Schools that teach for the multicopter licence need a six-rotor training aircraft. Learners fly it all day from grass, in sun and dry weather. One instructor brings it to the field in a van and sets it up. Examiners watch from a distance and must see which way it faces.

Learners land hard, often on one side. While someone handles the aircraft, its motors must stay blocked. A short in one motor's supply must not take the other motors down with it.

The schools already own and charge lithium polymer packs, and the aircraft must fly on these: six cells, 22.2 V, 16 Ah, 190 × 75 × 65 mm, 1.9 kg, with an XT90 plug. For some lessons it carries a compact training weight. The first aircraft are wanted in learners' hands this season.

The maker is a small machining and assembly shop. It can't lay up carbon laminate, and it can't wait for large steel moulds.

| Target or limit | Value |
|---|---|
| Yearly volume | 60 |
| Wheelbase, between opposite motors | 1,200 mm |
| Stored in the van, standing on its own gear | at most 900 × 900 mm, 850 mm high |
| Training weight | 2.5 kg, 100 × 100 × 80 mm |
| Take-off mass with packs and weight | at most 18 kg |
| Hover with the weight | at least 15 min |
| From stored to ready, one person, no tools | at most 5 min |
| Hard landing | 3 g, also on one side only |
| Air temperature | −10 to 40 °C |

---

**What 18 kg and 1,200 mm ask for**

At the mass limit the aircraft weighs 18 × 9.81 = 177 N, so each rotor hovers at 29 N. A 3 g landing puts 530 N on the gear, perhaps all on one side. My own budget is lower: 8.5 kg for the aircraft, 3.9 kg for two packs, with a little in hand, and 2.5 kg of training weight make 14.9 kg, or 146 N.

With six rotors on this wheelbase, neighbours stand about 598 mm apart in the plane of the blades. A 556 mm propeller leaves 42 mm between discs.

**Two packs in series**

I estimate 1,400 W in hover without the training weight. Power grows with mass to the power 1.5, so with it the aircraft needs 1,400 × (14.9/12.4)^1.5 = 1,840 W. One pack would save 2 kg, but it would have to give 67 A at 22.2 V and be four-fifths empty after 11 minutes. Two in parallel would last, but every controller and lead would carry double current. Two in series give 44.4 V and 41.5 A, only 8% within the 45 A of an XT90, and 12.8 Ah last 18 minutes. The model counts on XT90-S plugs, whose resistor prevents a spark; the schools must be asked whether theirs have it, or the aircraft needs one.

**Arms that hang beside the legs**

Fixed arms are over 1,200 mm across, so they don't fit the van. Plug-in arms would mean eighteen motor cores to part at every outing. Arms that fold up would run into the battery cover, whose sides stand as far out as the hinges.

So the arms fold down by 80 degrees, about pins 174 mm from the centre and 527 mm above the ground. Folded, their lowest point, the loop of motor leads, stays nearly 60 mm off the ground, and the aircraft stands on its skids.

The blades must fold too. Straight, with the hubs across the arms, they would reach about 930 mm nose to tail. Each blade therefore turns on an 8 mm post between acetal washers. Stored, the aircraft measures about 760 × 690 × 732 mm.

**A hinge without play**

Full thrust is 47 N at 436 mm from the pin, or 20.5 N m. It presses the arm socket's head against the hinge base, 30 to 39 mm above the pin, with about 590 N. Thrust thus shuts the joint, and the latch holds the arm's own weight, three times over in a hard landing.

A plain locking pin with 0.1 mm of clearance at that height would let the motor move more than 1 mm. I use a sprung hook with a 5 degree self-locking cam, which takes up play as it drops. A finger lifts it.

An unlatched arm shouldn't fall on a hand. A nut and two nested conical spring washers squeeze the socket between two fibre washers: 2 × 0.29 × 2,600 N × 3.6 mm = 5.4 N m, against about 2.5 N m from the arm. One spring washer would give 2.7 N m, too little once the fibre wears or gets greasy; at half the friction, two leave those 2.7 N m, which only just hold the arm. At the motor, folding takes about 7 N and raising 18 N.

**Two thin plates, 50 mm apart**

Each hinge base is screwed to a lower and an upper plate, both 2 mm 7075. The arm's 20.5 N m becomes 410 N along each plate. The same metal as one 4 mm plate would have to bend: over the base's 43 mm width that is 180 MPa, with a soft arm root. The space between the plates holds the electronics.

The arms are 25 × 1 mm tubes of 7075. At the sleeve's mouth, 47 N × 361 mm on a section modulus of 435 mm³ gives 39 MPa. The right tube also has a slot for the compass lead; at three times the 44 MPa of that section, its edge sees about 130 MPa.

**Direct drive**

A 65 mm outrunner turns the propeller without gears. Hover with the training weight takes 0.72 N m, and at the full 18 kg it would take 0.87 N m; the motor is rated at 0.9. Full thrust takes 1.35 N m at 4,600 rpm, which is 17 A at 0.08 N m per ampere, under the 20 A peak.

The bell is aluminium and the can steel, pressed with 0.06 mm of interference. At −10 °C the bell shrinks 0.02 mm more than the can, so retaining compound backs the fit. Two 688 bearings carry a hardened, ground 8 mm shaft.

**One short, one rotor**

A distribution board feeds six 40 A controllers, each behind its own 30 A fuse. Fresh packs give 50.4 V, while most car fuses are made for 32 V, and through some 25 mΩ a short could draw 2,000 A. So the board carries six 10 × 38 mm fuses from solar work, made to break 10,000 A at 1,000 V DC, in soldered clips. There is no main fuse, because it would drop the whole aircraft. If one rotor stops and its opposite is throttled back, the other four give about 180 N at nominal voltage, against 146 N.

The flight controller holds the total to 90 A, the connectors' peak. A button in the belly's nose, over 100 mm below the blades, blocks all six motor outputs until it is pressed. On the deck it would have to be pressed first, and the canopy shut over motors that are no longer blocked. A magnetic contact at the deck's tail blocks the outputs too while the canopy is open, and a broken lead counts as open.

The flight controller heeds both only while it is disarmed, so neither can stop the motors in flight. Each disarming, and each opening of the canopy while disarmed, blocks the outputs until the next press. The pilot shuts the canopy, presses the button, stands clear and arms from the transmitter. If the flight is called off before arming, a second press blocks the outputs again.

**Legs for learners**

Four 22 × 1 mm legs splay 22.5 degrees down to two skids. With 530 N on one side, each leg takes 265 N at a lever of 184 mm: 49 N m, or 147 MPa at the socket, and about 280 MPa at the edge of the brace's bolt hole. The sockets sit in two milled bridges under the lower plate, and a post over each ties it to the upper plate. The skids stand on red bumpers at their ends; foam sleeves and rubber caps sit 8.5 mm higher. So the skids bend too: 265 N at 193 mm outside a leg's fitting gives 51 N m, or 190 MPa in a 20 × 1 mm tube of 7075, and some 240 MPa at its bolt hole.

**Covers and packs**

The packs lie side by side on a tray, held by a 30 mm strap, under a canopy hinged on the left with two quarter-turn catches. The training weight is to hang from four M4 nuts in the lower plate, inside a belly; its hanger isn't drawn yet. The shells are yellow, and a lamp marks the tail.

**Sixty sets a year**

- Canopy, body ring and belly are ASA sheet, vacuum formed over raised tools. That asks for drafted walls and round edges, and the openings are routed afterwards.
- Plates are laser cut, so all their features are flat outlines.
- Tubes are sawn and drilled in jigs.
- Hinge parts, clamps and hub bars are milled; shafts, pins and bells are turned.
- Nylon tees, the mast clamp and two holders are printed in powder and need no tool.
- The rubber caps, bumpers and foam sleeves need only small moulds.

Blades, stators, magnet rings, bearings, controllers and radio are bought; the schools have the packs.

**Leads through a moving joint**

Three 16 AWG cores run from each controller through bushes in the hinge and along the tube, then loop back into the motor. They bow up between the plates with 40 mm to spare, of which folding draws 24 mm. The compass stands on a mast on the right arm, and its lead goes the same way.

**Building and servicing**

Hinge bases and leg bridges go on the lower plate first, then the finished arms, the belly and the landing gear. The electronics follow, then the upper plate, the tray and the shell with its canopy. Hubs and blades come last, after a motor test. An arm comes off with its fold pin, once the shell and the upper plate are off and its leads are unplugged. The motor fuses lie under the flight controller's platform, which comes off after the upper plate.

**Check against the brief**

- Volume, 60: no process needs a large steel mould, but the shop's hours aren't shown; the time for one set has to be worked out.
- First aircraft this season: not shown; delivery times of tools and bought parts must be asked for.
- Wheelbase: met, 1,200 mm at the tops of the motors.
- Stored size: met, about 760 × 690 × 732 mm against 900 × 900 × 850 mm.
- Training weight: missed. 2.5 kg fits inside the belly, and thrust is 1.8 to 1.9 times the loaded weight, but there is no hanger yet, and fitting one takes tools, since landing gear and belly must come off. A lid in the belly's underside that opens by hand, and a hanger that locks without tools, have yet to be worked out, with the mass they add; the model has neither.
- Take-off mass: not sure yet; the budget gives 14.9 kg against 18 kg. The aluminium tubes and plates may bring it to about 16 kg, and hanger and lid add more, so all pieces must be summed and the first aircraft must be weighed.
- Hover: 18 minutes by calculation, to be tested. At 16 kg it is still 16 minutes, but at 46 A, just over the connector's rating. As this rests on my estimate of the power, the hover current must be measured: above 45 A, which I expect from 15.7 kg, the aircraft must be lightened.
- Setup in 5 minutes: no tools needed without the training weight, but missed with it; the time is to be tested.
- Landing: legs and skids hold by calculation, at up to 280 MPa against a yield of about 500 MPa; sockets, tees and plates are to be drop tested.
- Temperature: to be tested. Packs at −10 °C give less charge, so the 15 minutes of hover are in doubt there; how warm they must start is to be worked out.
- Heading seen from a distance: not shown. Little but a 25 mm lamp tells tail from nose, mostly from behind; nose and tail still need contrasting colours, and then it is to be tested.
- One motor lost: the thrust suffices to land, but four motors then give about 1.1 N m each, above the rated 0.9; control is to be tested, and so is whether the other motors ride out the dip in voltage until a fuse melts. The taps to power module and voltmeter still need a 2 A fuse each, so that a short in the voltmeter spares the flight controller; these two are to be chosen and placed, and the model lacks them.
- Motors blocked during handling: met by button and canopy switch only until the press, and as long as the pilot disarms before anyone comes near. Once the button is pressed with the canopy shut, neither blocks anything, and until arming only the disarmed controller keeps the motors still: whoever handles the aircraft then must first press again. This gap stays open; a main plug that can be pulled from outside could close it. Only pulling a pack plug truly isolates the motors. The controller's settings are to be tested on every aircraft with the blades off, and no learner gets one before button, canopy switch, hinge brake and fuses have passed their tests.

Some weak spots remain. The hinge brake weakens as its fibre washers wear or get greasy, which is to be tested: an arm that rises with less than 13 N at the motor has about 3.2 N m of brake left, and needs its nut tightened. The open canopy lies in the left rotor's way: its switch keeps that rotor from being started, but if someone opens the canopy while the aircraft is armed, only the pilot can stop it. A lock that keeps it shut until disarming is still missing. The canopy's vents are open, so the aircraft stays out of the rain. The mast rings at about 37 Hz, below the 52 Hz of hover, so the rotors pass through it on every start. All six motors at full throttle would draw 96 A, or 120 A on fresh packs, so the 90 A limit trims the last of the thrust.

design.py (build123d, millimetres) builds the pieces and their assembly, and ends with product, the parts list, where each made piece names the folder of its shop programs. Its other words: bodies: what moves as one, the first standing still; joins: how the copies of a body hold; joints: a tree, each at 0 in the pose drawn; after: joints that move first; flexible: thin and springy; stops: copies that meet at the end of a range; springs: their two ends; cables: drawn only; order: each copy with the way it comes from, and how far; show: about six seconds of the product at work; beside: lies by the product; bends: pressed aside as the other moves; in_place: wound, tied or threaded where it sits; carries: the load of its use; yearly: how many are made in a year; spec: the ratings, loads, sizes and flows of such a product; turn: leaves its place by turning; drives: what moves each axis; tools: tool points with their payload; balances: it walks, flies, swims or balances. Part 1 of 3:

FILE: design.py
"""Six-rotor training aircraft with folding arms. z is up, the nose points to +y, the canopy opens toward -x."""
import functools
import math

from build123d import *


M3_CLEAR, M4_CLEAR, TAPPING_PILOT, KEY_HOLE = 3.4, 4.5, 2.3, 4.2
GLUE = 0.1  # play of a bonded seat
LEAD_IN = 0.3

# ---- Body ring, measured from the deck
WALL = 2
DECK_Z, RING_Z = 592, 520
RING_PLAN = (184, 100, 240, 30, 115)  # half width, half length of the side, nose point, corner radius, nose radius
RING_DRAFT, RING_EDGE = 3, 5
HOOD_R, HOOD_W, HOOD_CORNER = 212, 50, 7
MOUTH_W, MOUTH_Z, MOUTH_CORNER = 36, 583, 7
WELL, WELL_Y, WELL_DEPTH, WELL_CORNER = (250, 266), 11, 8, 30
OPENING = [(40, -147), (58, -125), (108, -120), (130, -92), (104, -35), (104, 75), (110, 126), (48, 126), (36, 113)]
OPENING_CORNER = 8
POD, POD_Y, POD_H = (66, 52), 148, 12
METER, METER_Y = (46, 20), 152  # panel cut-out of the voltmeter
SWITCH, SWITCH_AT = (16, 6, 6), (0, -185)  # the canopy's magnetic contact, on the deck over the hole for its lead
POST_XY = (132, 105)  # deck screws, over the frame spacers
HOLDER_SCREW = (23, -156)

# ---- Canopy, shut, measured from the deck; each row is a height, then as RING_PLAN
CANOPY_SKIRT = [(1.5, 178, 96, 218, 22, 110), (20, 177, 95, 216, 22, 108)]
CANOPY_FLANK = [CANOPY_SKIRT[-1], (30, 164, 95, 211, 24, 106), (44, 149, 97, 205, 28, 104), (67, 135, 96, 193, 32, 100), (88, 120, 91, 178, 34, 94)]
CANOPY_CROWN = [(91, 113, 87, 169, 34, 90), (109, 96, 76, 145, 32, 78), (125, 72, 58, 110, 26, 60), (135, 46, 37, 71, 18, 38), (140, 22, 17, 34, 9, 18)]
CANOPY_AXIS, CANOPY_OPEN = (-189, 4), 132
VENT, VENT_CORNER = [(23, 21), (41, 23), (45, 39), (23, 73), (11, 68), (28, 39)], 3.5  # an eye: along the flank, and up
VENT_TURN, VENT_FACE = 33, (152, 181)  # how far the flank faces from the nose, and how far out the eye lies
TRIM_H, TRIM_WALL = 8, 1.3
SWITCH_MAGNET, SWITCH_MAGNET_AT, SWITCH_MAGNET_LEAN = (8, 4, 3), (-191.6, 13), 4.6  # inside the tail, over the trim, on 0.1 of glue; far from the compass
HINGE_Y, HINGE_LEN, HINGE_LEAF, KNUCKLE_R = 56, 40, 1.2, 3.2
RIVET_PITCH, RIVET_HOLE, RING_RIVET_Z, CANOPY_RIVET_Z = 26, 3.1, -11, 14
CATCH_XY, CATCH_SEAT_Z, CATCH_SEAT_D = (160, 76), 40, 20
CATCH_SETTING = 0.6  # glue under bushes and posts: they are bonded with the canopy shut and locked, which takes up its tolerance
CATCH_FLANGE, CATCH_MOUTH = (17, 3), 7.6
CATCH_THREAD, CATCH_DEPTH, CATCH_BORE, CATCH_RELIEF, CATCH_FLAT = 14, 9, 6, (12.6, 1.6), 5.5  # the flat clocks the socket in the deck
CATCH_SLOT, CATCH_LEAD = (4, 11.4, 1.3), 0.6  # along the hinge line: width, length and corner; its lead-in
CAM_SLOPE, CAM_DEPTH, DETENT_DEPTH, CAM_DRAW = 30, 2, 0.7, 1  # two crossing vees under the socket; how far the cam draws the stud down
BUSH_D, BUSH_LEN, BUSH_FLANGE, REST_D = 11, 17, (13, 2), 9
BUSH_POCKET, BUSH_LUG = (8.2, 6), 4.5  # the spring's pocket: diameter, depth under the seat; height of the two stop lugs
STUD_D, STUD_KNOB, STUD_WING, STUD_PIN, STUD_STROKE, CATCH_TURN = 5, (14, 8), (3, 6), (2, 10), 2, 90
STUD_SPRING_D, STUD_SPRING_WIRE, STUD_SPRING_COILS, STUD_SPRING_FREE = 7.6, 0.8, 5, 15.5  # 13 N on the locked pin

# ---- Belly, upside down; each row is a depth, then as RING_PLAN
BELLY_TUB = [(0, 141, 87, 161, 40, 120), (20, 139, 86, 158, 40, 119), (40, 137, 84, 155, 40, 118), (62, 132, 81, 151, 40, 114), (80, 120, 78, 144, 38, 108), (91, 98, 72, 132, 32, 96)]
BELLY_KEEL = [(95, 78, 64, 124, 28, 70), (114, 61, 56, 112, 24, 46), (136, 44, 47, 95, 18, 30), (155, 29, 37, 73, 13, 18), (165, 13, 24, 46, 7, 7)]
BELLY_FACET, BELLY_LEAN = 144, 8  # the flat at nose and tail: how far out at the rim, and its slope
BELLY_LIP, BELLY_TAB = 4, 18
COLLAR_X, COLLAR_D, COLLAR_DEPTH, COLLAR_HOLE = 97.5, 42, 89, 26
KEY_PORT = 9  # lets a key reach a leg's screw
LAMP, LAMP_DEPTH = (25, 25, 6.3), 48
BUTTON, BUTTON_DEPTH = 16, 30  # panel cut-out of the safety button, in the flat at the nose

# ---- Centre frame
PLATE = 2
LOWER_Z, UPPER_Z, TRAY_Z = 519, 571, 583  # undersides
FLOOR_Z, ROOF_Z = LOWER_Z + PLATE, UPPER_Z + PLATE
PLATE_INSET = 3
LOWER_WINDOWS, LOWER_EYE = [((102, 0), (72, 52, 12)), ((0, 77), (80, 48, 12)), ((157, 58), (26, 54, 10))], 72  # centre in one quarter; sizes and corner
UPPER_WINDOW, UPPER_WINDOW_AT = (44, 56, 12), (148, 56)  # under the deck
UPPER_PORTS = [(162, (84, 56, 16)), (-184, (84, 26, 12))]  # under voltmeter and canopy switch
UPPER_SLOT, UPPER_SLOT_R, UPPER_WEDGE, UPPER_EYE, UPPER_EYE_AT = (52, 16), 104, [(14, 12), (72, 12), (14, 70)], 14, (112, 72)
AERIAL_SLOT, LEAD_PORT, PLUG_PORT, PLUG_PORT_Y = (22, 6), (72, 12), (44, 28, 10), -80  # fingers reach the main plug through the last
PAYLOAD_XY, CLINCH_HOLE = (55, 38), 5.4  # four M4 nuts, from which ballast or a tank hangs inside the belly
SPACER_D, SPACER_TAP = 7, 11
SHORT_POST, LONG_POST = TRAY_Z - ROOF_Z, DECK_Z - WALL - ROOF_Z
TRAY_R, TRAY_SIDE, TRAY_SPINE, TRAY_RIM, TRAY_BAR = 100, (194, 126), (52, 222), 82, 44
TRAY_WINDOW_X = (27, 72)
TRAY_POSTS = [(0, 103), (0, -103), (88, 56), (-88, 56), (-88, -56), (88, -56)]
PAD_T, PAD_SPINE, PAD_BAR, PAD_SIDE = 1.5, (23, 192), 24, (23, 100)
STRAP_W, STRAP_T, STRAP_Y = 30, 1.2, 18
BUCKLE_AT = (-122, STRAP_Y, 609)
STRAP_END = [  # its free end; each row: a point, the way it runs there, and the way across it
    ((106, 19, 605), (1, 0, 1), (-0.1, 1, 0.1)), ((122, 22, 608), (1, 0.2, -0.1), (0, 1, 0.6)), ((146, 31, 603), (1, 0.4, -0.35), (0, 1, 0.45)),
    ((170, 42, 593), (1, 0, 0), (0, 1, 0)), ((183, 47, 593), (1, 0, 0), (0, 1, 0)), ((192, 49, 587), (1, 0, -1.5), (0, 1, 0)), ((199, 50, 568), (0.3, 0, -1), (0.4, 1, 0)),
    ((206, 48, 540), (0.15, -0.1, -1), (1, 0.8, 0)), ((210, 44, 505), (0.08, -0.05, -1), (1, 0, 0.08)), ((225, 40, 265), (0.06, 0, -1), (1, 0, 0.06))]
HOLDER, HOLDER_Y, HOLDER_WELL, HOLDER_WELL_Y = (74, 34), -146, (30, 11), -155
XT90, XT90_AT, XT90_POLES, XT90_SEAT = (21, 10, 24), (23, -137), 11, 8  # AMASS XT90 socket

# ---- Electronics between the plates
BOARD_R, BOARD_T, BOARD_POST = 58, 1.6, (40, 23)
BOARD_Z = FLOOR_Z + SHORT_POST
PLATFORM, PLATFORM_Z = (92, 58), BOARD_Z + BOARD_T + LONG_POST
XT60, XT60_R, XT60_POLES, XT60_PINS, XT60_LEGS = (28, 16, 8.4), 58, 7.2, (48, 2.7), (6, 13.5, 1.7)  # AMASS XT60PW-F, mated; pins: radius, hole; legs: lead on the pins, span, slot
MAIN, MAIN_Y, MAIN_POLES, MAIN_PINS, MAIN_LEGS = (21, 48, 10.4), -62, 10.9, (42, 3.8), (9.4, 18.9, 1.4)  # AMASS XT90PW-M, the same way
LEG_SLOT = 0.6  # width of the slot for a socket's fixing leg
AUX_AT, AUX = (11, 48), (7.4, 5.8, 9.8)  # JST XH, mated
FUSE, FUSE_YS, FUSE_LEGS = (40, 11, 13), [-30, -18, -6, 6, 18, 30], (14.5, 2.5, 1.8)  # 10 x 38 in its clips; legs: out and across from the fuse's middle, hole
ESC, ESC_R = (60, 28, 12), 122
CONTROLLER, POWER_MODULE, RECEIVER = (58, 39, 17), (40, 28.5, 11.2), (47, 25, 14)
POWER_MODULE_Y, RECEIVER_Y, LAMP_HOLE_Y = 166, -186, -154
GROMMET_SLOT, GROMMET_LIP, GROMMET_BORE = (12, 5), 1, 3.5  # the slot passes a six-pole JST GH plug
AERIAL, AERIAL_TOP, AERIAL_Y, AERIAL_SCREW_X = (3, 90), (10, -10), -163, 29

# ---- Arm fold, measured from the fold pin
ARMS = [60 * k for k in range(6)]
DIHEDRAL, FOLD = 6.5, 80
FOLD_R, FOLD_Z, FOLD_PIN, LATCH_PIN_HEAD = 174, 527, 5, (8, 2)
FOLD_HEAD, FOLD_COLLAR, FOLD_THREAD, FOLD_RELIEF = (9, 7), (14, 2.5), (4, 9.5), (3, 1.4)  # the fold pin's head, collar, thread and relief: across, and long
FOLD_FLATS, FLAT_PLAY, KEY_RIB = 11, 0.1, (3, 4)  # a flat of the collar lies under a rib on the cheek; KEY_RIB: how far it stands out, and its height
KEY_RIB_Z = FOLD_FLATS / 2 + FLAT_PLAY
BRAKE_WASHER, BRAKE_SEAT, BRAKE_PROUD, DISC_SPRING = (9, 1), 9.2, 0.3, (4.3, 9, 1)  # two nested springs put 2.6 kN on two fibre washers, which brake with 5.4 N m; the arm weighs 2.5
BASE_X, BASE_W, FORK_W, FORK_LEAD, STOP_X = (-28, 7), 43, 30.6, 0.8, -6.5
BASE_Z = (FLOOR_Z - FOLD_Z, UPPER_Z - FOLD_Z)
BASE_POCKET, BASE_CABLE = (15, 24, 6), (13, 16)  # depth, top, corner radius; diameter, height
BASE_SCREW_Y, BASE_TOP_SCREWS, BASE_FOOT_SCREWS, BASE_TAP = 18.5, (-23, 2), (-23, -17), 8
LATCH_AT, LATCH_W, LATCH_BOSS, LATCH_FLOOR = (-12, 37), 8, 4.5, 29  # the pivot is nearly level with the head's top, so that the hook swings clear of it
LATCH_HEEL, LATCH_BEAM, LATCH_BITE = (-27.5, 32.5), (43, 48.5), 2.5
LATCH_CAM, LATCH_FOLLOW = 5, 5.5  # the hook's face is a self-locking cam of this slope; the spring can turn it so many degrees further, which takes up the arm's play
LATCH_CHIN, LATCH_TIP = (20, 42), (29, 53)  # between them lies the face that a finger pushes, straight into the hood's mouth
SPRING_X, SPRING_Z, SPRING_POCKET = -23, (26, 38), 5.6
SPRING_D, SPRING_WIRE, SPRING_COILS, SPRING_FREE = 5, 0.6, 7, 15.5
TUBE_RISE = 19.5  # tube axis over the fold pin
KNUCKLE, HEAD_X, HEAD_Z, STOP_PAD_Z = 6, 10, 39, 30
TAIL, TAIL_Z, NOTCH_X = 13, 6, -14  # the socket's tail, folded: its reach, and the base's ceiling that stops it; the lower plate's notch
SLEEVE_D, SLEEVE_END, SLEEVE_BORE, SLEEVE_CABLE = 30, 75, 25.1, 20
KEEL_W, KEEL_Z, SLIT, SLIT_SAW = 12, -3.5, 1, (40, -11, 40)  # SLIT_SAW: x, z, diameter
PINCH_X, PINCH_Z, PINCH_SEAT, PINCH_SPOT, KEY_X = (48, 66), 1.5, 4, 6, 16
SIDE_SLOT, SIDE_SLOT_AT, SCALLOP_X, SCALLOP_D = (36, 4), (43, 17), (39, 57), 8

# ---- Arm and motor mount
TUBE_D, TUBE_WALL, TUBE_START, TUBE_LEN = 25, 1, 2, 478
MOTOR_X = 436  # fold pin to motor axis
PHASE_D, PHASE_PITCH = 3, 3.1  # three 16 AWG silicone cores side by side
BOW_X, BOW_Z = (121, 136), 562  # they bow up between the plates: 40 mm spare, of which a fold draws 24
CLAMP, CLAMP_GAP, MOUNT_BOLT = (42, 15, 10), 0.8, (36, 16.5)
MOUNT_PLATE, MOUNT_T, MOUNT_R, MOUNT_HOLE = (84, 42), 3, 29, 13.5
MOUNT_PIN = (3, 6)  # through plate, inner clamp and tube: it sets the motor's place and roll
KEEPER_WAIST, KEEPER_SWEEP, KEEPER_SLOT = 13, 55, (54, 14)
PLUG_LEN, PLUG_RIM, PLUG_HOLE, PLUG_FLARE = 6, 2.5, 16, 1.5

# ---- Motor, measured from its foot
MOTOR_D, MOTOR_H, FOOT_D, FOOT_H, MOTOR_PCD = 65, 26, 64, 5, 32
STATOR_D, STATOR_BORE, STATOR_Z, STATOR_SHOULDER, SLOTS, POLES, AIR_GAP = 56, 22, (8, 18), 26, 24, 28, 0.4
BEARING, BEARING_Z, BOSS_TOP, LIP_D = (8, 16, 5), (0, 14), 20.5, 13.5  # 688ZZ
LEAD_SLOT, LEAD_R = 10.5, 22
CAN_BORE, CAN_Z, BELL_NECK = 62, (6, 22.5), 10.4
SKIRT_BORE, SKIRT_Z, RECESS_Z, WAVE_H = 58, 18.7, 21.8, 0.6  # the bell's skirt carries the can; a wave washer under its neck preloads the bearings
SEAT_D, SEAT_Z, SHAFT_HEAD, SHAFT_END = 24, 31, (10, 2), -2.2
BELL_PRESS, CAN_PRESS = 0.03, 0.06
SEAT_PRESS, JOURNAL_PLAY = 0.014, 0.008  # unbalance turns with the shaft, so the outer rings are tight (N7) and the inner ones slide (g5)
HUB_SCREW_X, HUB_T, HUB_BLOCK, CAP_T, CAP_EYE, WASHER_D, WASHER_T = 8, 5, 23, 2.5, 7, 17, 0.8
PIVOT_D, PIVOT_GAP = 8, 0.3  # a post carries each blade's pull; it ends short of the cap, so the screw sets the friction
PIVOT_FILLET = 1  # at the foot of post and block
ROTOR_POSE = [95, 99, 93, 99, 5, 138]  # hub to arm

# ---- Blades; each row: distance from the pivot, leading edge, trailing edge, pitch angle, thickness, height of the leading edge
ROOT_R, ROOT_T, ROOT_HOLE, PIVOT_X = 9, 5.4, PIVOT_D + 0.1, 21  # the eye turns on the hub's post
BLADE = [(11, 9, -9, 0, 5.4, 0), (19, 11, -13, 9, 5, 1.5), (33, 14, -21, 16, 4.6, 3), (49, 16, -29, 19, 4.4, 4),
         (149, 16, -20, 12, 3.2, 4.5), (249, 11, -13, 8, 2, 4.5), (257, 7, -13, 8, 1.8, 4)]
BLADE_LIP, BLADE_CAMBER = 0.8, 0.035

# ---- Mast, measured from the tube's axis
MAST_X, MAST_CABLE_X = 82, 21
MAST_RING, MAST_PAD, MAST_PAD_Z, MAST_LUG = (32, 12), (27, 6), 22, (11, 8)
MAST_FLANGE, MAST_CONE, MAST_SCREW_R, ROD_D, ROD_SEAT = 2, (12, 8, 28), 9.7, 4, 12  # the mast rings at 37 Hz, well under the rotors' 52 in hover
PUCK, PUCK_Z, PUCK_SEAT, CLIP_Z = (52, 12), 148, (24, 2, 8, 16), 80  # PUCK_SEAT: disc, its thickness, stem, height
CLIP_REACH, CLIP_GAP = 4.5, 2.4  # rod to cable; the cable snaps in through the gap

# ---- Landing gear, measured up the leg from the skid's axis
SKID_X, SKID_Z, LEG_Y, SPLAY = 266, 25, 75, 22.5
SKID_D, SKID_LEN, LEG_D, LEG_SPAN, BRACE_D, BRACE_Z, GEAR_WALL = 20, 596, 22, (13, 517), 16, 243, 1
TEE_WALL, TEE_PLAY, TEE_LEN, TEE_H, TEE_BOLT_Z, BOLT_SPAN, BRACE_START, BRACE_CUP = 2.5, 0.4, 34, 45, 32, 29, 13, 32
LEG_SOCKET, LEG_BORE, LEG_GRIP = (27, 28), 22.1, 36
LEG_LUG, LEG_PINCH_AT = [(19.5, 11), (19.5, 21), (LEG_SOCKET[0] / 2, 34)], (15, 16)  # the lug and its screw: out from the leg's axis, and up from the mouth
LEG_SAW = (26, 23, 40)  # the saw that slits a socket, the same way, and its diameter
BRIDGE_H, BRIDGE_CHORD, BRIDGE_CORNER = 36, 3, 9
LEG_SCREWS = [(x, y) for x in (-6, 9) for y in (9, -9)]  # the last is a post, which ties the socket to the upper plate
RUBBER_GRIP = 0.975  # bore of cap and bumper over what they grip
FOAM_D, FOAM_LEN, SKID_CAP, CAP_FLOOR, BUMPER = 33, 108, (33, 32), 4, (50, 26, 7)
RIPPLES, RIPPLE_DEPTH, CAP_DIMPLE = 5, 1.2, (9, 1)

PACK, PACK_LEAD = (65, 75, 190), (5.6, 105, 60)  # PACK_LEAD: diameter, radius and angle of its bow
PACK_HANDLE, PACK_HANDLE_X = (25, 1.5, 36), -15  # width, thickness, height
BALANCE_LEAD, BALANCE_PLUG, BALANCE_AT = (14, 1.6, 22), (20, 5.8, 8), (14, -24)  # JST XH, seven poles
PACK_AT = [(-620, -360, 20), (-682, -403, 200)]  # x, y, turn

ON = (Align.CENTER, Align.CENTER, Align.MIN)
UNDER = (Align.CENTER, Align.CENTER, Align.MAX)


def sin(degrees):
    return math.sin(math.radians(degrees))


def cos(degrees):
    return math.cos(math.radians(degrees))


def tan(degrees):
    return math.tan(math.radians(degrees))


def corners(x, y):
    return [(x, y), (-x, y), (-x, -y), (x, -y)]


def polar(r, degrees):
    return r * cos(degrees), r * sin(degrees)


def lozenge(a, b, c, corner, nose, inset=0.0):
    """The rounded hexagon that ring, canopy, belly and plates share."""
    flank = math.degrees(math.atan2(c - b, a))
    c -= inset / cos(flank)
    a -= inset
    b = c - a * tan(flank)
    with BuildSketch() as plan:
        Polygon((a, -b), (a, b), (0, c), (-a, b), (-a, -b), (0, -c), align=None)
        fillet([v for v in plan.vertices() if abs(v.X) < 1e-6], nose - inset)
        fillet([v for v in plan.vertices() if abs(abs(v.X) - a) < 1e-6], corner - inset)
    return plan.face()


def dome(tiers, wall=0.0):
    """A solid through tiers of lozenges, smooth within a tier and creased between two. With wall: the room inside."""
    rows = sorted({row for tier in tiers for row in tier})
    faces = {}
    for k, row in enumerate(rows):
        before, after = rows[max(k - 1, 0)], rows[min(k + 1, len(rows) - 1)]
        below = math.degrees(math.atan2(before[1] - row[1], row[0] - before[0]))
        above = math.degrees(math.atan2(row[1] - after[1], after[0] - row[0])) if after != row else 90
        lean, mitre = ((below + above) / 2, wall / cos((above - below) / 2)) if k else (0, wall)
        faces[row] = Pos(0, 0, row[0] - mitre * sin(lean)) * lozenge(*row[1:], inset=mitre * cos(lean))
    steps = [[a[-1], b[0]] for a, b in zip(tiers, tiers[1:]) if a[-1] != b[0]]
    skins = [f for tier in tiers + steps for f in Solid.make_loft([faces[row].outer_wire() for row in tier]).faces() if f.bounding_box().size.Z > 1e-3]
    return Solid(Shell([faces[rows[0]], *skins, faces[rows[-1]]])).fix()


def stump(diameter, top, bottom, edge, lean=3):
    """A drafted round boss with a rounded crown."""
    with BuildPart() as boss:
        with Locations((0, 0, bottom)):
            Cone(diameter / 2 + (top - bottom) * tan(lean), diameter / 2, top - bottom, align=ON)
        fillet(boss.edges().sort_by(Axis.Z)[-1], edge)
    return boss.part


def mesa(length, width, top, bottom, corner, edge, lean):
    """A drafted block with rounded corners and a rounded crown."""
    grow = (top - bottom) * tan(lean)
    with BuildPart() as block:
        with BuildSketch(Plane.XY.offset(bottom)):
            RectangleRounded(length + 2 * grow, width + 2 * grow, corner + grow)
        extrude(amount=top - bottom, taper=lean)
        fillet(block.edges().group_by(Axis.Z)[-1], edge)
    return block.part


def ring_plan(inset):
    """The deck's outline: a lozenge with a hood blended on at each arm."""
    with BuildSketch() as plan:
        add(lozenge(*RING_PLAN, inset=inset))
        with PolarLocations(HOOD_R - HOOD_W / 2, len(ARMS)):
            RectangleRounded(HOOD_W - 2 * inset, HOOD_W - 2 * inset, HOOD_CORNER - inset)
        roots = [v for v in plan.vertices() if math.hypot(v.X, v.Y) < HOOD_R - HOOD_CORNER
                 and any(abs(abs(v.Y * cos(a) - v.X * sin(a)) - HOOD_W / 2 + inset) < 1e-4 for a in ARMS)]
        fillet(roots, HOOD_CORNER + inset)
    return plan.face()


@functools.cache
def ring_body(inset, depth):
    """The ring as a solid, deck at z = 0; with inset = WALL, the room inside."""
    with BuildPart() as ring:
        extrude(Pos(0, 0, -inset) * ring_plan(inset), depth - inset, dir=(0, 0, -1))
        draft([f for f in ring.faces() if abs(f.normal_at().Z) < 0.5], Plane.XY, RING_DRAFT)
        fillet(ring.edges().group_by(Axis.Z)[-1], RING_EDGE - inset)
        with BuildSketch(Plane.XY.offset(-WELL_DEPTH - inset)):
            shrink = WELL_DEPTH - inset * tan(22.5)
            with Locations((0, WELL_Y)):
                RectangleRounded(WELL[0] - 2 * shrink, WELL[1] - 2 * shrink, WELL_CORNER - shrink)
        extrude(amount=WELL_DEPTH + 1, taper=-45, mode=Mode.SUBTRACT)
        with Locations((0, POD_Y)):
            add(mesa(POD[0] - 2 * inset, POD[1] - 2 * inset, POD_H - inset, -WELL_DEPTH - 4, 9 - inset, 4 - inset, 8))
    return ring.part


def ring_opening():
    return rounded(OPENING + [(-x, y) for x, y in OPENING[::-1]], OPENING_CORNER)


def mouth_outline():
    """An arm's notch, across the arm and up from the deck."""
    with BuildSketch() as mouth:
        with Locations((0, MOUTH_Z - DECK_Z)):
            RectangleRounded(MOUTH_W, DECK_Z - RING_Z, MOUTH_CORNER, align=(Align.CENTER, Align.MAX))
    return mouth.face()


@functools.cache
def canopy_body(inset):
    """The canopy as a solid, shut, with the deck at z = 0."""
    with BuildPart() as canopy:
        add(dome([CANOPY_SKIRT, CANOPY_FLANK, CANOPY_CROWN], inset))
        with Locations(corners(*CATCH_XY)):
            add(stump(CATCH_SEAT_D - 2 * inset, CATCH_SEAT_Z - CATCH_SETTING - inset, CANOPY_SKIRT[1][0] - 6 - inset, 4 - inset))
    return canopy.part


@functools.cache
def belly_body(inset):
    """The belly as a solid, upside down, with its rim at z = 0."""
    with BuildPart() as belly:
        add(dome([BELLY_TUB, BELLY_KEEL], inset))
        with BuildSketch(Plane.YZ):
            reach, deep = BELLY_FACET - inset, BELLY_KEEL[-1][0] + 10
            Polygon(*[(side * (reach - z * tan(BELLY_LEAN)), z) for side, z in ((-1, -5), (1, -5), (1, deep), (-1, deep))], align=None)
        extrude(amount=2 * BELLY_TUB[0][1], both=True, mode=Mode.INTERSECT)
        with Locations(corners(COLLAR_X, LEG_Y)):
            add(stump(COLLAR_D - 2 * inset, COLLAR_DEPTH - inset, 30, 6 - inset))
    return belly.part


def aerofoil(hand, x, lead, trail, pitch, thick, rise):
    """Points on the mean line of a blade section, each with half the thickness there."""
    chord, flat = lead - trail, pitch == 0
    points = []
    for s in (0, 0.04, 0.14, 0.32, 0.55, 0.8, 1):
        swell = 1 if flat else 2.6 * math.sqrt(s) * (1 - s)
        z = rise - s * chord * tan(pitch) + (0 if flat else 4 * BLADE_CAMBER * chord * s * (1 - s))
        points.append((Vector(x, hand * (lead - s * chord), z), (BLADE_LIP + (thick - BLADE_LIP) * swell) / 2))
    return points


def blade_section(hand, row):
    back, face = ([p + Vector(0, 0, side * half) for p, half in aerofoil(hand, *row)] for side in (1, -1))
    steps, nose = list(range(len(back))), (face[0] + back[0]) / 2 + Vector(0, hand * BLADE_LIP / 2 * bool(row[3]), 0)
    return Wire([Edge.make_spline(back, parameters=steps), Edge.make_line(back[-1], face[-1]), Edge.make_spline(face[::-1], parameters=steps), Edge.make_spline([face[0], nose, back[0]])])


def blade(hand):
    """hand 1 turns anticlockwise seen from above, -1 clockwise. The origin is the middle of the pivot eye."""
    with BuildPart() as part:
        with BuildSketch():
            Circle(ROOT_R)
            Rectangle(BLADE[0][0], 2 * ROOT_R, align=(Align.MIN, Align.CENTER))
        extrude(amount=ROOT_T / 2, both=True)
        add(Solid.make_loft([blade_section(hand, row) for row in BLADE], ruled=True))
        Hole(ROOT_HOLE / 2)
    return part.part


def mirrored(shape):
    with BuildPart() as twin:
        add(shape.mirror(Plane.YZ))
    return twin.part


def turned(profile):
    """A solid of revolution about z from (radius, z) points."""
    with BuildPart() as part:
        with BuildSketch(Plane.XZ):
            Polygon(*profile, align=None)
        revolve(axis=Axis.Z)
    return part.part


def tube(diameter, wall, length, holes=()):
    """A length of tube up z. Each cross hole: height, direction, diameter, and whether it passes both walls."""
    with BuildPart() as part:
        Cylinder(diameter / 2, length, align=ON)
        Hole(diameter / 2 - wall)
        for z, direction, size, both in holes:
            with BuildSketch(Plane((0, 0, z), z_dir=(*polar(1, direction), 0))):
                Circle(size / 2)
            extrude(amount=diameter, both=both, mode=Mode.SUBTRACT)
    return part.part


def case(size, corner=2):
    """A bought unit's housing, standing on z = 0."""
    with BuildPart() as part:
        with BuildSketch():
            RectangleRounded(size[0], size[1], corner)
        extrude(amount=size[2])
    return part.part


def rounded(points, radius):
    with BuildSketch() as outline:
        Polygon(*points, align=None)
        fillet(outline.vertices(), radius)
    return outline.face()


def swung(x, z, degrees):
    """A point of the x-z plane, turned from x toward z."""
    return x * cos(degrees) - z * sin(degrees), x * sin(degrees) + z * cos(degrees)


def on_arms(points):
    """Points given from a fold pin, on all six arms."""
    return [swung(FOLD_R + x, y, a) for a in ARMS for x, y in points]


def both_cheeks(xs):
    return [(x, y) for x in xs for y in (-BASE_SCREW_Y, BASE_SCREW_Y)]


def both_sides(x, y):
    return [(x, y), (-x, y)]


LEG_TOP = (LOWER_Z - SKID_Z) / cos(SPLAY)  # where the leg's axis meets the lower plate
LEG_X = SKID_X - LEG_TOP * sin(SPLAY)
LEG_MOUTH = LEG_SPAN[1] - LEG_GRIP - LEG_TOP


def by_leg(out, up):
    """A point given from the mouth of the right leg's socket, as x, and z from the lower plate."""
    x, z = swung(out, LEG_MOUTH + up, SPLAY)
    return LEG_X + x, z


LEG_PINCH = by_leg(*LEG_PINCH_AT)
BRIDGE_SCREWS = [point for x, y in LEG_SCREWS for point in both_sides(LEG_X + x, y)]
LEG_HOLES = [point for x, y in LEG_SCREWS[:-1] for point in corners(LEG_X + x, LEG_Y + y)]
LEG_POSTS = corners(LEG_X + LEG_SCREWS[-1][0], LEG_Y + LEG_SCREWS[-1][1])
RIVET_YS = [side * HINGE_Y + end * RIVET_PITCH / 2 for side in (1, -1) for end in (1, -1)]
SKIRT_LEAN = math.degrees(math.atan2(CANOPY_SKIRT[0][1] - CANOPY_SKIRT[1][1], CANOPY_SKIRT[1][0] - CANOPY_SKIRT[0][0]))
BLADE_Z = SEAT_Z + HUB_T + WASHER_T + ROOT_T / 2
CAP_Z = BLADE_Z + ROOT_T / 2 + WASHER_T
MOTOR_SCREWS = [polar(MOTOR_PCD / 2, 45 + 90 * k) for k in range(4)]
MAST_SCREWS = [polar(MAST_SCREW_R, 45 + 90 * k) for k in range(4)]
STUD_TOP = CATCH_SEAT_Z + BUSH_FLANGE[1] + STUD_STROKE
STUD_SPRING_Z = (CATCH_SEAT_Z - BUSH_POCKET[1], STUD_TOP)
STUD_PIN_R = STUD_PIN[0] / 2 + 0.02  # a spring pin, as it presses on its hole
STUD_PIN_Z = (CAM_DRAW - CATCH_DEPTH - STUD_PIN_R, CATCH_SEAT_Z - BUSH_LEN + BUSH_LUG - STUD_PIN_R)  # the locking pin and the stop pin
CATCH_LOCKED = CAM_DRAW - DETENT_DEPTH + STUD_PIN_R * (1 / cos(CAM_SLOPE) - 1)  # how far down the stud stays, its pin in the detent
BELL_Z = BEARING_Z[1] + BEARING[2] + WAVE_H


def ring_wall(z):
    return -RING_PLAN[0] + z * tan(RING_DRAFT)


def skirt_wall(z):
    return -CANOPY_SKIRT[0][1] + (z - CANOPY_SKIRT[0][0]) * tan(SKIRT_LEAN)


def stop_angle(reach, offset, gap):
    """How far a lever turns until its point (reach along it, offset across it) has crossed gap."""
    return math.degrees(math.asin(gap / math.hypot(reach, offset)) - math.atan2(offset, reach))


LATCH_LIFT = stop_angle(LATCH_AT[0] - LATCH_HEEL[0], LATCH_AT[1] - LATCH_HEEL[1], LATCH_AT[1] - LATCH_FLOOR)
BLADE_SWING = 90 - stop_angle(ROOT_R, PIVOT_X - HUB_BLOCK / 2, ROOT_R)


# ======== Shells
def catch_hole():
    """The deck's hole for a catch socket, with one flat"""
    with BuildSketch() as hole:
        Circle(CATCH_THREAD / 2 + 0.1)
        with Locations((CATCH_FLAT + 0.1, 0)):
            Rectangle(CATCH_THREAD, CATCH_THREAD, align=(Align.MIN, Align.CENTER), mode=Mode.SUBTRACT)
        fillet([v for v in hole.vertices() if v.X > 0], 2.1)
    return hole.face()


def make_body_ring():
    depth = DECK_Z - RING_Z
    with BuildPart() as ring:
        add(ring_body(0, depth))
        add(ring_body(WALL, depth + 1), mode=Mode.SUBTRACT)
        with BuildSketch():
            add(ring_opening())
            with Locations((0, METER_Y)):
                RectangleRounded(*METER, 2.5)
            with Locations(corners(*CATCH_XY)):
                add(catch_hole())
            with Locations(corners(*POST_XY) + both_sides(*HOLDER_SCREW) + [SWITCH_AT]):
                Circle(M3_CLEAR / 2)
        extrude(amount=2 * POD_H, both=True, mode=Mode.SUBTRACT)
        for a in ARMS:
            extrude(Rot(0, 0, a) * (Plane.YZ.offset(HOOD_R) * mouth_outline()), 6, both=True, mode=Mode.SUBTRACT)
        with BuildSketch(Plane.YZ.offset(ring_wall(RING_RIVET_Z))):
            with Locations([(y, RING_RIVET_Z) for y in RIVET_YS]):
                Circle(RIVET_HOLE / 2)
        extrude(amount=2 * WALL, both=True, mode=Mode.SUBTRACT)
    return ring.part


def vent_outline(side):
    return rounded([(side * u, z) for u, z in VENT], VENT_CORNER)


def vent(side, grow=0.0):
    """The room that an eye takes, through the canopy's flank."""
    eye = vent_outline(side).outer_wire()
    room = Solid.extrude(Plane.XZ.offset(5 - VENT_FACE[0]) * Face(eye.offset_2d(grow) if grow else eye), (0, VENT_FACE[1] - VENT_FACE[0] + 10, 0))
    return Rot(0, 0, -side * VENT_TURN) * room


@functools.cache
def make_canopy():
    with BuildPart() as canopy:
        add(canopy_body(0))
        add(canopy_body(WALL), mode=Mode.SUBTRACT)
        add([vent(1), vent(-1)], mode=Mode.SUBTRACT)
        for x, y in corners(*CATCH_XY):
            with Locations((x, y, CATCH_SEAT_Z)):
                Cylinder(((BUSH_D if x > 0 else REST_D) + GLUE) / 2, 4 * WALL, mode=Mode.SUBTRACT)
        with BuildSketch(Plane.YZ.offset(skirt_wall(CANOPY_RIVET_Z))):
            with Locations([(y, CANOPY_RIVET_Z) for y in RIVET_YS]):
                Circle(RIVET_HOLE / 2)
        extrude(amount=2 * WALL, both=True, mode=Mode.SUBTRACT)
    return canopy.part


def belly_flange():
    """The lip with a tab for each screw"""
    with BuildSketch() as flange:
        add(lozenge(*BELLY_TUB[0][1:], inset=-BELLY_LIP))
        for x, y in corners(*POST_XY):
            with Locations((x, y)):
                SlotCenterPoint((-0.1 * x, -0.1 * y), (0, 0), BELLY_TAB)
    return Face(flange.face().outer_wire().offset_2d(BELLY_TAB / 2).offset_2d(-BELLY_TAB / 2))


def make_belly():
    with BuildPart() as belly:
        add(belly_body(0))
        extrude(belly_flange(), WALL, dir=(0, 0, 1))
        add(belly_body(WALL), mode=Mode.SUBTRACT)
        with Locations(corners(*POST_XY)):
            Hole(M3_CLEAR / 2)
        with Locations(corners(COLLAR_X, LEG_Y)):
            Hole(COLLAR_HOLE / 2)
        with BuildSketch(Plane.XZ):
            with Locations(both_sides(LEG_PINCH[0], -LEG_PINCH[1])):
                Circle(KEY_PORT / 2)
        extrude(amount=BELLY_FACET, both=True, mode=Mode.SUBTRACT)
        with BuildSketch(Plane((0, BUTTON_DEPTH * tan(BELLY_LEAN) - BELLY_FACET, BUTTON_DEPTH), x_dir=(1, 0, 0), z_dir=(0, -cos(BELLY_LEAN), sin(BELLY_LEAN)))):
            RectangleRounded(BUTTON, BUTTON, 2.5)
        extrude(amount=2 * WALL, both=True, mode=Mode.SUBTRACT)
    return belly.part


def make_edge_trim():
    """EPDM U-profile that guards the canopy's rim; it is no seal, as the eyes are open."""
    rim, plan = CANOPY_SKIRT[0][0], CANOPY_SKIRT[0][1:]
    with BuildPart() as trim:
        with BuildSketch():
            add(lozenge(*plan, inset=-TRIM_WALL))
            add(lozenge(*plan, inset=WALL + TRIM_WALL + 0.6), mode=Mode.SUBTRACT)
        extrude(amount=TRIM_H)
        with BuildSketch(Plane.XY.offset(rim)):
            add(lozenge(*plan))
            add(lozenge(*plan, inset=WALL + 0.6), mode=Mode.SUBTRACT)
        extrude(amount=TRIM_H, mode=Mode.SUBTRACT)
    return trim.part


@functools.cache
def make_right_vent_trim():
    tiers = [CANOPY_SKIRT, CANOPY_FLANK, CANOPY_CROWN]
    with BuildPart() as trim:
        add(vent(1, 2))
        add(vent(1, -TRIM_WALL), mode=Mode.SUBTRACT)
        add(dome(tiers, -TRIM_WALL), mode=Mode.INTERSECT)
        add(dome(tiers, WALL + TRIM_WALL), mode=Mode.SUBTRACT)
        add(make_canopy(), mode=Mode.SUBTRACT)
    return trim.part


def make_left_vent_trim():
    return mirrored(make_right_vent_trim())


def hinge_leaf(wall, z0, z1, rivet_z, web, knuckles):
    """A cranked leaf on a wall, about the hinge's axis; z0 is its free end, and a web leads from z1 to each knuckle."""
    x, z = CANOPY_AXIS
    with BuildPart() as leaf:
        with BuildSketch(Plane.XZ):
            Polygon(*[(wall(h) - x - out, h - z) for h, out in ((z0, 0), (z1, 0), (z1, HINGE_LEAF), (z0, HINGE_LEAF))], align=None)
        extrude(amount=HINGE_LEN / 2, both=True)
        for y, length in knuckles:
            with BuildSketch(Plane.XZ.offset(y)):
                Circle(KNUCKLE_R)
                Polygon(*web, align=None)
            extrude(amount=length / 2, both=True)
        with BuildSketch(Plane.YZ):
            with Locations(both_sides(RIVET_PITCH / 2, rivet_z - z)):
                Circle(RIVET_HOLE / 2)
        extrude(amount=20, mode=Mode.SUBTRACT)
    return leaf.part


def in_leaf(wall, height):
    """The middle of a leaf's thickness, from the hinge's axis."""
    return wall(height) - CANOPY_AXIS[0] - HINGE_LEAF / 2, height - CANOPY_AXIS[1]


def make_fixed_leaf():
    web = [(-1, 1), (-1, -1), in_leaf(ring_wall, -3.5), in_leaf(ring_wall, -2), (2, 1)]
    with BuildPart() as leaf:
        add(hinge_leaf(ring_wall, -16, -2, RING_RIVET_Z, web, [(side * HINGE_LEN * 3 / 8, HINGE_LEN / 4) for side in (1, -1)]))
        Cylinder(1.5, HINGE_LEN, rotation=(90, 0, 0))
    return leaf.part


def make_moving_leaf():
    """Its tail lies on the fixed leaf when the canopy is fully open."""
    x, z = CANOPY_AXIS
    web = [(-1, 1), (1, -1), in_leaf(skirt_wall, 10), in_leaf(skirt_wall, 11.5)]
    face = [(ring_wall(h) - x - HINGE_LEAF, h - z) for h in (-7, -2)]
    with BuildPart() as leaf:
        add(hinge_leaf(skirt_wall, 17.5, 10, CANOPY_RIVET_Z, web, [(0, HINGE_LEN / 2 - 0.2)]))
        with BuildSketch(Plane.XZ):
            Polygon(*[swung(*p, -CANOPY_OPEN) for p in (*face, (2, 0), (0, 0), (face[0][0] - 2, face[0][1]))], align=None)
        extrude(amount=HINGE_LEN / 4 - 0.1, both=True)
        Cylinder(1.55, HINGE_LEN, rotation=(90, 0, 0), mode=Mode.SUBTRACT)
    return leaf.part


def catch_socket_blank():
    r, h, thread, neck, bore, mouth = CATCH_FLANGE[0] / 2, CATCH_FLANGE[1], CATCH_THREAD / 2, CATCH_RELIEF[0] / 2, CATCH_BORE / 2, CATCH_MOUTH / 2
    return turned([(bore, -CATCH_DEPTH), (thread - 0.6, -CATCH_DEPTH), (thread, 0.6 - CATCH_DEPTH), (thread, -CATCH_RELIEF[1]), (neck, -CATCH_RELIEF[1]), (neck, 0),
                   (r, 0), (r, h - 1), (r - 1, h), (mouth, h), (bore, h - mouth + bore)])


def make_catch_socket():
    """The stud's pin drops through the slot, climbs the vee along it, and clicks into the vee across it."""
    width, length, corner = CATCH_SLOT
    with BuildPart() as socket:
        add(catch_socket_blank())
        with BuildSketch():
            RectangleRounded(width, length, corner)
        extrude(amount=CATCH_DEPTH, both=True, mode=Mode.SUBTRACT)
        with BuildSketch(Plane.XY.offset(CATCH_FLANGE[1])):
            RectangleRounded(width + 2 * CATCH_LEAD, length + 2 * CATCH_LEAD, corner + CATCH_LEAD)
        extrude(amount=-CATCH_LEAD, taper=45, mode=Mode.SUBTRACT)
        for plane, depth in ((Plane.XZ, CAM_DEPTH), (Plane.YZ, DETENT_DEPTH)):
            with BuildSketch(plane):
                Polygon((0, depth - CATCH_DEPTH), *both_sides(-depth / tan(CAM_SLOPE), -CATCH_DEPTH), align=None)
            extrude(amount=CATCH_THREAD, both=True, mode=Mode.SUBTRACT)
        with Locations((CATCH_FLAT, 0)):
            Box(CATCH_THREAD, CATCH_THREAD, CATCH_DEPTH, align=(Align.MIN, Align.CENTER, Align.MAX), mode=Mode.SUBTRACT)
    return socket.part


def catch_bush_blank():
    r, h, pocket = BUSH_FLANGE[0] / 2, BUSH_FLANGE[1], BUSH_POCKET[0] / 2
    return turned([(STUD_D / 2, -BUSH_LEN), (BUSH_D / 2 - LEAD_IN, -BUSH_LEN), (BUSH_D / 2, LEAD_IN - BUSH_LEN), (BUSH_D / 2, 0), (r, 0), (r, h),
                   (pocket, h), (pocket, -BUSH_POCKET[1]), (STUD_D / 2, -BUSH_POCKET[1])])


def make_catch_bush():
    """Two lugs at its lower end stop the stud's upper pin at open and at locked."""
    with BuildPart() as bush:
        add(catch_bush_blank())
        with BuildSketch(Plane.XY.offset(-BUSH_LEN)):
            Circle(BUSH_D)
            with PolarLocations(0, 2):
                with Locations((-STUD_PIN_R, STUD_PIN_R)):
                    Rectangle(BUSH_D, BUSH_D, align=(Align.MAX, Align.MIN), mode=Mode.SUBTRACT)
        extrude(amount=BUSH_LUG, mode=Mode.SUBTRACT)
    return bush.part


def catch_stud_blank():
    r, knob, tip, top = STUD_D / 2 - 0.03, STUD_KNOB[0] / 2, STUD_PIN_Z[0] - 5, STUD_TOP + STUD_KNOB[1]
    return turned([(0, tip), (0.8, tip), (r, tip + 2.5), (r, STUD_TOP), (knob, STUD_TOP), (knob, top - 1), (knob - 1, top), (0, top)])


def make_catch_stud():
    """Quarter-turn stud, the deck at z = 0. Its point finds the socket; its wing lies along the hinge line when open, and across it when locked."""
    with BuildPart() as stud:
        add(catch_stud_blank())
        with Locations([(x, 0, STUD_TOP + STUD_KNOB[1]) for x, _ in both_sides((STUD_WING[0] + STUD_KNOB[0]) / 2, 0)]):
            Box(STUD_KNOB[0], STUD_KNOB[0], STUD_WING[1], align=UNDER, mode=Mode.SUBTRACT)
        with Locations([(0, 0, z) for z in STUD_PIN_Z]):
            Cylinder(STUD_PIN[0] / 2, 2 * STUD_D, rotation=(90, 0, 0), mode=Mode.SUBTRACT)
    return stud.part


def make_catch_spring():
    return tube(STUD_SPRING_D, STUD_SPRING_WIRE, STUD_SPRING_Z[1] - STUD_SPRING_Z[0])


def make_rest_post():
    r, h, foot = BUSH_FLANGE[0] / 2, BUSH_FLANGE[1], CATCH_FLANGE[1] - CATCH_SEAT_Z
    return turned([(0, foot), (REST_D / 2 - LEAD_IN, foot), (REST_D / 2, foot + LEAD_IN), (REST_D / 2, 0), (r, 0), (r, h), (0, h)])


# ======== Centre frame
def lower_plate_outline():
    with BuildSketch() as plate:
        add(lozenge(*RING_PLAN, inset=PLATE_INSET))
        with PolarLocations(FOLD_R + NOTCH_X + 20, len(ARMS)):
            RectangleRounded(40, FORK_W + 2, 1, mode=Mode.SUBTRACT)
        Circle(LOWER_EYE / 2, mode=Mode.SUBTRACT)
        for centre, size in LOWER_WINDOWS:
            with Locations(sorted(set(corners(*centre)))):
                RectangleRounded(*size, mode=Mode.SUBTRACT)
        with Locations((0, AERIAL_Y)):
            SlotOverall(*AERIAL_SLOT, mode=Mode.SUBTRACT)
        with Locations((0, LAMP_HOLE_Y)):
            SlotOverall(*GROMMET_SLOT, mode=Mode.SUBTRACT)
        with Locations(on_arms(both_cheeks(BASE_FOOT_SCREWS)) + corners(*POST_XY) + corners(*BOARD_POST) + both_sides(AERIAL_SCREW_X, AERIAL_Y)):
            Circle(M3_CLEAR / 2, mode=Mode.SUBTRACT)
        with Locations(LEG_HOLES + LEG_POSTS):
            Circle(M4_CLEAR / 2, mode=Mode.SUBTRACT)
        with Locations(corners(*PAYLOAD_XY)):
            Circle(CLINCH_HOLE / 2, mode=Mode.SUBTRACT)
    return plate.face()


def upper_plate_outline():
    with BuildSketch() as plate:
        add(lozenge(*RING_PLAN, inset=PLATE_INSET))
        with PolarLocations(FOLD_R + LATCH_AT[0] + 15, len(ARMS)):
            RectangleRounded(40, LATCH_W + 2, 2, mode=Mode.SUBTRACT)
        with PolarLocations(UPPER_SLOT_R, len(ARMS)):
            SlotOverall(*UPPER_SLOT, mode=Mode.SUBTRACT)
        for across, along in corners(1, 1):
            add(rounded([(x * across, y * along) for x, y in UPPER_WEDGE], 8), mode=Mode.SUBTRACT)
        with Locations(corners(*UPPER_EYE_AT)):
            Circle(UPPER_EYE / 2, mode=Mode.SUBTRACT)
        with Locations(corners(*UPPER_WINDOW_AT)):
            RectangleRounded(*UPPER_WINDOW, mode=Mode.SUBTRACT)
        for y, size in UPPER_PORTS:
            with Locations((0, y)):
                RectangleRounded(*size, mode=Mode.SUBTRACT)
        with Locations((0, XT90_AT[1])):
            SlotOverall(*LEAD_PORT, mode=Mode.SUBTRACT)
        with Locations((0, PLUG_PORT_Y)):
            RectangleRounded(*PLUG_PORT, mode=Mode.SUBTRACT)
        with Locations(LEG_POSTS):
            Circle(M4_CLEAR / 2, mode=Mode.SUBTRACT)
        with Locations(on_arms(both_cheeks(BASE_TOP_SCREWS)) + corners(*POST_XY) + TRAY_POSTS + both_sides(*HOLDER_SCREW)):
            Circle(M3_CLEAR / 2, mode=Mode.SUBTRACT)
    return plate.face()


def tray_outline():
    with BuildSketch() as window:
        Circle(TRAY_RIM)
        with Locations((TRAY_WINDOW_X[0], TRAY_BAR / 2)):
            Rectangle(TRAY_WINDOW_X[1] - TRAY_WINDOW_X[0], TRAY_RIM, align=Align.MIN, mode=Mode.INTERSECT)
        fillet(window.vertices(), 4)
        mirror(about=Plane.YZ)
        mirror(about=Plane.XZ)
    with BuildSketch() as tray:
        Circle(TRAY_R)
        RectangleRounded(*TRAY_SIDE, 6)
        RectangleRounded(*TRAY_SPINE, 10)
        add(window.sketch, mode=Mode.SUBTRACT)
        with Locations(TRAY_POSTS):
            Circle(M3_CLEAR / 2, mode=Mode.SUBTRACT)
    return tray.face()


def pad_outline():
    side = TRAY_WINDOW_X[1] + 1
    with BuildSketch() as pad:
        for x, size in ((1, PAD_SPINE), (1, (side, PAD_BAR)), (side, PAD_SIDE)):
            with Locations((x, 0)):
                Rectangle(*size, align=(Align.MIN, Align.CENTER))
        fillet(pad.vertices(), 2)
    return pad.face()


def platform_outline():
    with BuildSketch() as platform:
        RectangleRounded(*PLATFORM, 6)
        with Locations(corners(*BOARD_POST)):
            Circle(M3_CLEAR / 2, mode=Mode.SUBTRACT)
    return platform.face()


def flat(outline, thickness):
    with BuildPart() as sheet:
        extrude(outline, thickness, dir=(0, 0, 1))
    return sheet.part


def make_lower_plate():
    return flat(lower_plate_outline(), PLATE)


def make_upper_plate():
    return flat(upper_plate_outline(), PLATE)


def make_battery_tray():
    return flat(tray_outline(), PLATE)


def make_tray_pad():
    return flat(pad_outline(), PAD_T)


def make_platform():
    return flat(platform_outline(), PLATE)


def make_frame_spacer():
    with BuildPart() as spacer:
        Cylinder(SPACER_D / 2, UPPER_Z - FLOOR_Z, align=ON)
        chamfer(spacer.edges().filter_by(GeomType.CIRCLE), LEAD_IN)
        with Locations((0, 0, 0), (0, 0, UPPER_Z - FLOOR_Z)):
            Cylinder(1.5, 2 * SPACER_TAP, mode=Mode.SUBTRACT)
    return spacer.part

def make_socket_holder():
    """Carries both XT90 sockets, between the upper plate and the deck."""
    with BuildPart() as holder:
        with Locations((0, HOLDER_Y)):
            add(case((*HOLDER, LONG_POST), 3))
        with Locations((0, HOLDER_WELL_Y)):
            Box(*HOLDER_WELL, LONG_POST - WALL, align=ON, mode=Mode.SUBTRACT)
        with BuildSketch(Plane.XY.offset(LONG_POST)):
            with Locations(both_sides(*XT90_AT)):
                RectangleRounded(XT90[0] + 0.4, XT90[1] + 0.4, 1.5)
        extrude(amount=-XT90_SEAT, mode=Mode.SUBTRACT)
        with BuildSketch():
            with Locations(both_sides(*XT90_AT)):
                SlotCenterToCenter(XT90_POLES, 7.6)
        extrude(amount=LONG_POST, mode=Mode.SUBTRACT)
        with Locations(both_sides(*HOLDER_SCREW)):
            Hole(TAPPING_PILOT / 2)
    return holder.part


AERIAL_PLACES = [Pos(side * AERIAL_TOP[0], 0, AERIAL_TOP[1]) * Rot(0, -side * 45, 0) for side in (1, -1)]


def make_aerial_holder():
    """Sets the receiver's aerials at a right angle under the lower plate"""
    with BuildPart() as holder:
        with BuildSketch(Plane.XZ):
            half = [(AERIAL_SCREW_X + 5, 0), (AERIAL_SCREW_X + 5, -9), (20, -12), (14, -19), (5, -13)]
            Polygon(*half, *[(-x, z) for x, z in half[::-1]], align=None)
        extrude(amount=5, both=True)
        Box(2 * AERIAL_TOP[0] + 3, 6, 1 - AERIAL_TOP[1], align=UNDER, mode=Mode.SUBTRACT)
        with Locations(AERIAL_PLACES):
            Cylinder(AERIAL[0] / 2 + 0.15, 20, align=UNDER, mode=Mode.SUBTRACT)
        with Locations(both_sides(AERIAL_SCREW_X, 0)):
            Hole(TAPPING_PILOT / 2)
    return holder.part


def make_distribution_board():
    sockets = [(a, XT60_POLES, XT60_PINS, XT60_LEGS) for a in ARMS] + [(-90, MAIN_POLES, MAIN_PINS, MAIN_LEGS)]
    with BuildPart() as board:
        with BuildSketch():
            Circle(BOARD_R)
            with Locations(corners(*BOARD_POST)):
                Circle(1.6, mode=Mode.SUBTRACT)
            with Locations([(x, y + across) for y in FUSE_YS for x, across in corners(*FUSE_LEGS[:2])]):
                Circle(FUSE_LEGS[2] / 2, mode=Mode.SUBTRACT)
            for angle, poles, (radius, hole), (lead, span, slot) in sockets:
                with Locations([swung(radius, side * poles / 2, angle) for side in (1, -1)]):
                    Circle(hole / 2, mode=Mode.SUBTRACT)
                with Locations([swung(radius + lead, side * span / 2, angle) for side in (1, -1)]):
                    SlotOverall(slot, LEG_SLOT, rotation=angle, mode=Mode.SUBTRACT)
        extrude(amount=BOARD_T)
    return board.part


def make_strap():
    """Threaded under the tray, its free end over the deck."""
    rise, leave = TRAY_SIDE[0] / 2 + 3.5, DECK_Z + 3
    under = [BUCKLE_AT[::2], (-rise - 3, BUCKLE_AT[2]), (-rise, DECK_Z), (-rise, ROOF_Z + STRAP_T / 2), (rise, ROOF_Z + STRAP_T / 2), (rise, leave)]
    free = [((rise, STRAP_Y, leave), (0, 0, 1), (0, 1, 0)), *STRAP_END]
    planes = [Plane(at, x_dir=Vector(way).cross(Vector(across)).cross(Vector(way)), z_dir=way) for at, way, across in free]
    band = Wire.make_rect(STRAP_W, STRAP_T)
    with BuildPart() as strap:
        with BuildSketch(Plane.XZ.offset(-STRAP_Y)):
            with BuildLine():
                FilletPolyline(*under, radius=4)
            trace(line_width=STRAP_T)
        extrude(amount=STRAP_W / 2, both=True)
        for stretch in (planes[:2], planes[1:5], planes[4:6], planes[5:-1], planes[-2:]):
            add(Solid.make_loft([p * band for p in stretch]))
        with Locations(planes[-1]):
            Cylinder(STRAP_W / 2 - 0.5, STRAP_T - 0.2, rotation=(90, 0, 0))
    return strap.part


def make_buckle():
    with BuildPart() as buckle:
        with BuildSketch():
            RectangleRounded(14, STRAP_W + 8, 4, align=(Align.MAX, Align.CENTER))
            offset(amount=-3, mode=Mode.SUBTRACT)
        extrude(amount=1.25, both=True)
    return buckle.part


# ======== Arm fold
def make_hinge_base():
    (back, front), (foot, top) = BASE_X, BASE_Z
    with BuildPart() as base:
        with Locations((back, 0, foot)):
            Box(front - back, BASE_W, top - foot, align=(Align.MIN, Align.CENTER, Align.MIN))
        with Locations((back, BASE_W / 2, KEY_RIB_Z)):
            Box(front - back, *KEY_RIB, align=Align.MIN)
        with Locations((STOP_X, 0, foot)):
            Box(front - STOP_X, FORK_W, top - foot, align=(Align.MIN, Align.CENTER, Align.MIN), mode=Mode.SUBTRACT)
        chamfer([e for e in base.edges().filter_by(Axis.Z).group_by(Axis.X)[-1] if abs(e.center().Y) < BASE_SCREW_Y], FORK_LEAD)
        with BuildSketch(Plane.YZ.offset(back)):
            with Locations((0, BASE_POCKET[1])):
                RectangleRounded(FORK_W, top - foot, BASE_POCKET[2], align=(Align.CENTER, Align.MAX))
        extrude(amount=BASE_POCKET[0], mode=Mode.SUBTRACT)
        with Locations((back, 0, foot)):
            Box(front - back, FORK_W, TAIL_Z - foot, align=(Align.MIN, Align.CENTER, Align.MIN), mode=Mode.SUBTRACT)
        with Locations((back, 0, BASE_CABLE[1])):
            Cylinder(BASE_CABLE[0] / 2, 2 * (front - back), rotation=(0, 90, 0), mode=Mode.SUBTRACT)
        with Locations((0, 0, LATCH_FLOOR)):
            Box(-2 * back, LATCH_W + 0.1, top, align=ON, mode=Mode.SUBTRACT)
        with Locations((SPRING_X, 0, SPRING_Z[0])):
            Cylinder(SPRING_POCKET / 2, top, align=ON, mode=Mode.SUBTRACT)
        with BuildSketch(Plane.XZ):
            with Locations((0, 0), LATCH_AT):
                Circle(FOLD_PIN / 2)
        extrude(amount=BASE_W, both=True, mode=Mode.SUBTRACT)
        with BuildSketch(Plane.XZ):
            Circle(FOLD_HEAD[0] / 2)
        extrude(amount=-BASE_W, mode=Mode.SUBTRACT)
        with Locations([(*p, top) for p in both_cheeks(BASE_TOP_SCREWS)] + [(*p, foot) for p in both_cheeks(BASE_FOOT_SCREWS)]):
            Cylinder(1.5, 2 * BASE_TAP, mode=Mode.SUBTRACT)
    return base.part


def knuckle_outline():
    """The socket's root from the side. Spread, the pad at its top bears on the base; folded, its tail does."""
    pad = [((STOP_X + z * sin(DIHEDRAL)) / cos(DIHEDRAL), z) for z in (HEAD_Z, STOP_PAD_Z)]
    tail = [swung(*point, FOLD - DIHEDRAL) for point in ((-2, TAIL_Z), (-TAIL, TAIL_Z), (-TAIL, 0))]
    with BuildSketch() as knuckle:
        Polygon((HEAD_X, -KNUCKLE), (HEAD_X, HEAD_Z), *pad, *tail, align=None)
    return knuckle.face()


def sleeve_outline():
    """The sleeve from its open end: round, with a keel for the pinch screws."""
    drop, r = TUBE_RISE - KEEL_Z, SLEEVE_D / 2
    angle = math.degrees(math.acos(r / math.hypot(KEEL_W / 2, drop)) - math.atan2(drop, KEEL_W / 2))
    y, z = polar(r, angle)
    with BuildSketch() as sleeve:
        with BuildLine():
            Polyline((-y, TUBE_RISE + z), (-KEEL_W / 2, KEEL_Z), (KEEL_W / 2, KEEL_Z), (y, TUBE_RISE + z))
            ThreePointArc((y, TUBE_RISE + z), (0, TUBE_RISE + r), (-y, TUBE_RISE + z))
        make_face()
    return sleeve.face()


BRAKE_SEATS = [(1, BRAKE_WASHER[1]), (-1, BRAKE_WASHER[1] - BRAKE_PROUD)]  # side and depth: the pin's head bears on one washer, a cheek on the other


def make_arm_socket():
    with BuildPart() as socket:
        extrude(Plane.XZ * knuckle_outline(), SLEEVE_D / 2, both=True)
        extrude(Plane.YZ.offset(HEAD_X) * sleeve_outline(), SLEEVE_END - HEAD_X, dir=(1, 0, 0))
        with Locations(Plane((SLEEVE_END, 0, TUBE_RISE), z_dir=(1, 0, 0))):
            CounterSinkHole(SLEEVE_BORE / 2, SLEEVE_BORE / 2 + 0.5, SLEEVE_END - TUBE_START, 90)
            Hole(SLEEVE_CABLE / 2)
        with BuildSketch(Plane.XZ):
            Circle(FOLD_PIN / 2)
            with Locations(SIDE_SLOT_AT):
                SlotOverall(*SIDE_SLOT)
            with Locations([(x, PINCH_Z) for x in PINCH_X]):
                Circle(1.5)
            with Locations([(x, KEEL_Z) for x in SCALLOP_X]):
                Circle(SCALLOP_D / 2)
        extrude(amount=SLEEVE_D, both=True, mode=Mode.SUBTRACT)
        for side, depth in BRAKE_SEATS:
            with Locations(Plane((0, side * SLEEVE_D / 2, 0), z_dir=(0, side, 0))):
                Hole(BRAKE_SEAT / 2, depth)
        for start, diameter in ((0, M3_CLEAR), (PINCH_SEAT, PINCH_SPOT)):
            with BuildSketch(Plane.XZ.offset(start)):
                with Locations([(x, PINCH_Z) for x in PINCH_X]):
                    Circle(diameter / 2)
            extrude(amount=SLEEVE_D, mode=Mode.SUBTRACT)
        with BuildSketch(Plane.XZ):
            with Locations(SLIT_SAW[:2]):
                SlotCenterPoint((SLEEVE_END / 2, 0), (0, 0), SLIT_SAW[2])
        extrude(amount=SLIT / 2, both=True, mode=Mode.SUBTRACT)
        with Locations((KEY_X, 0, KEEL_Z)):
            Cylinder(2, TUBE_RISE - KEEL_Z, align=ON, mode=Mode.SUBTRACT)
    return socket.part
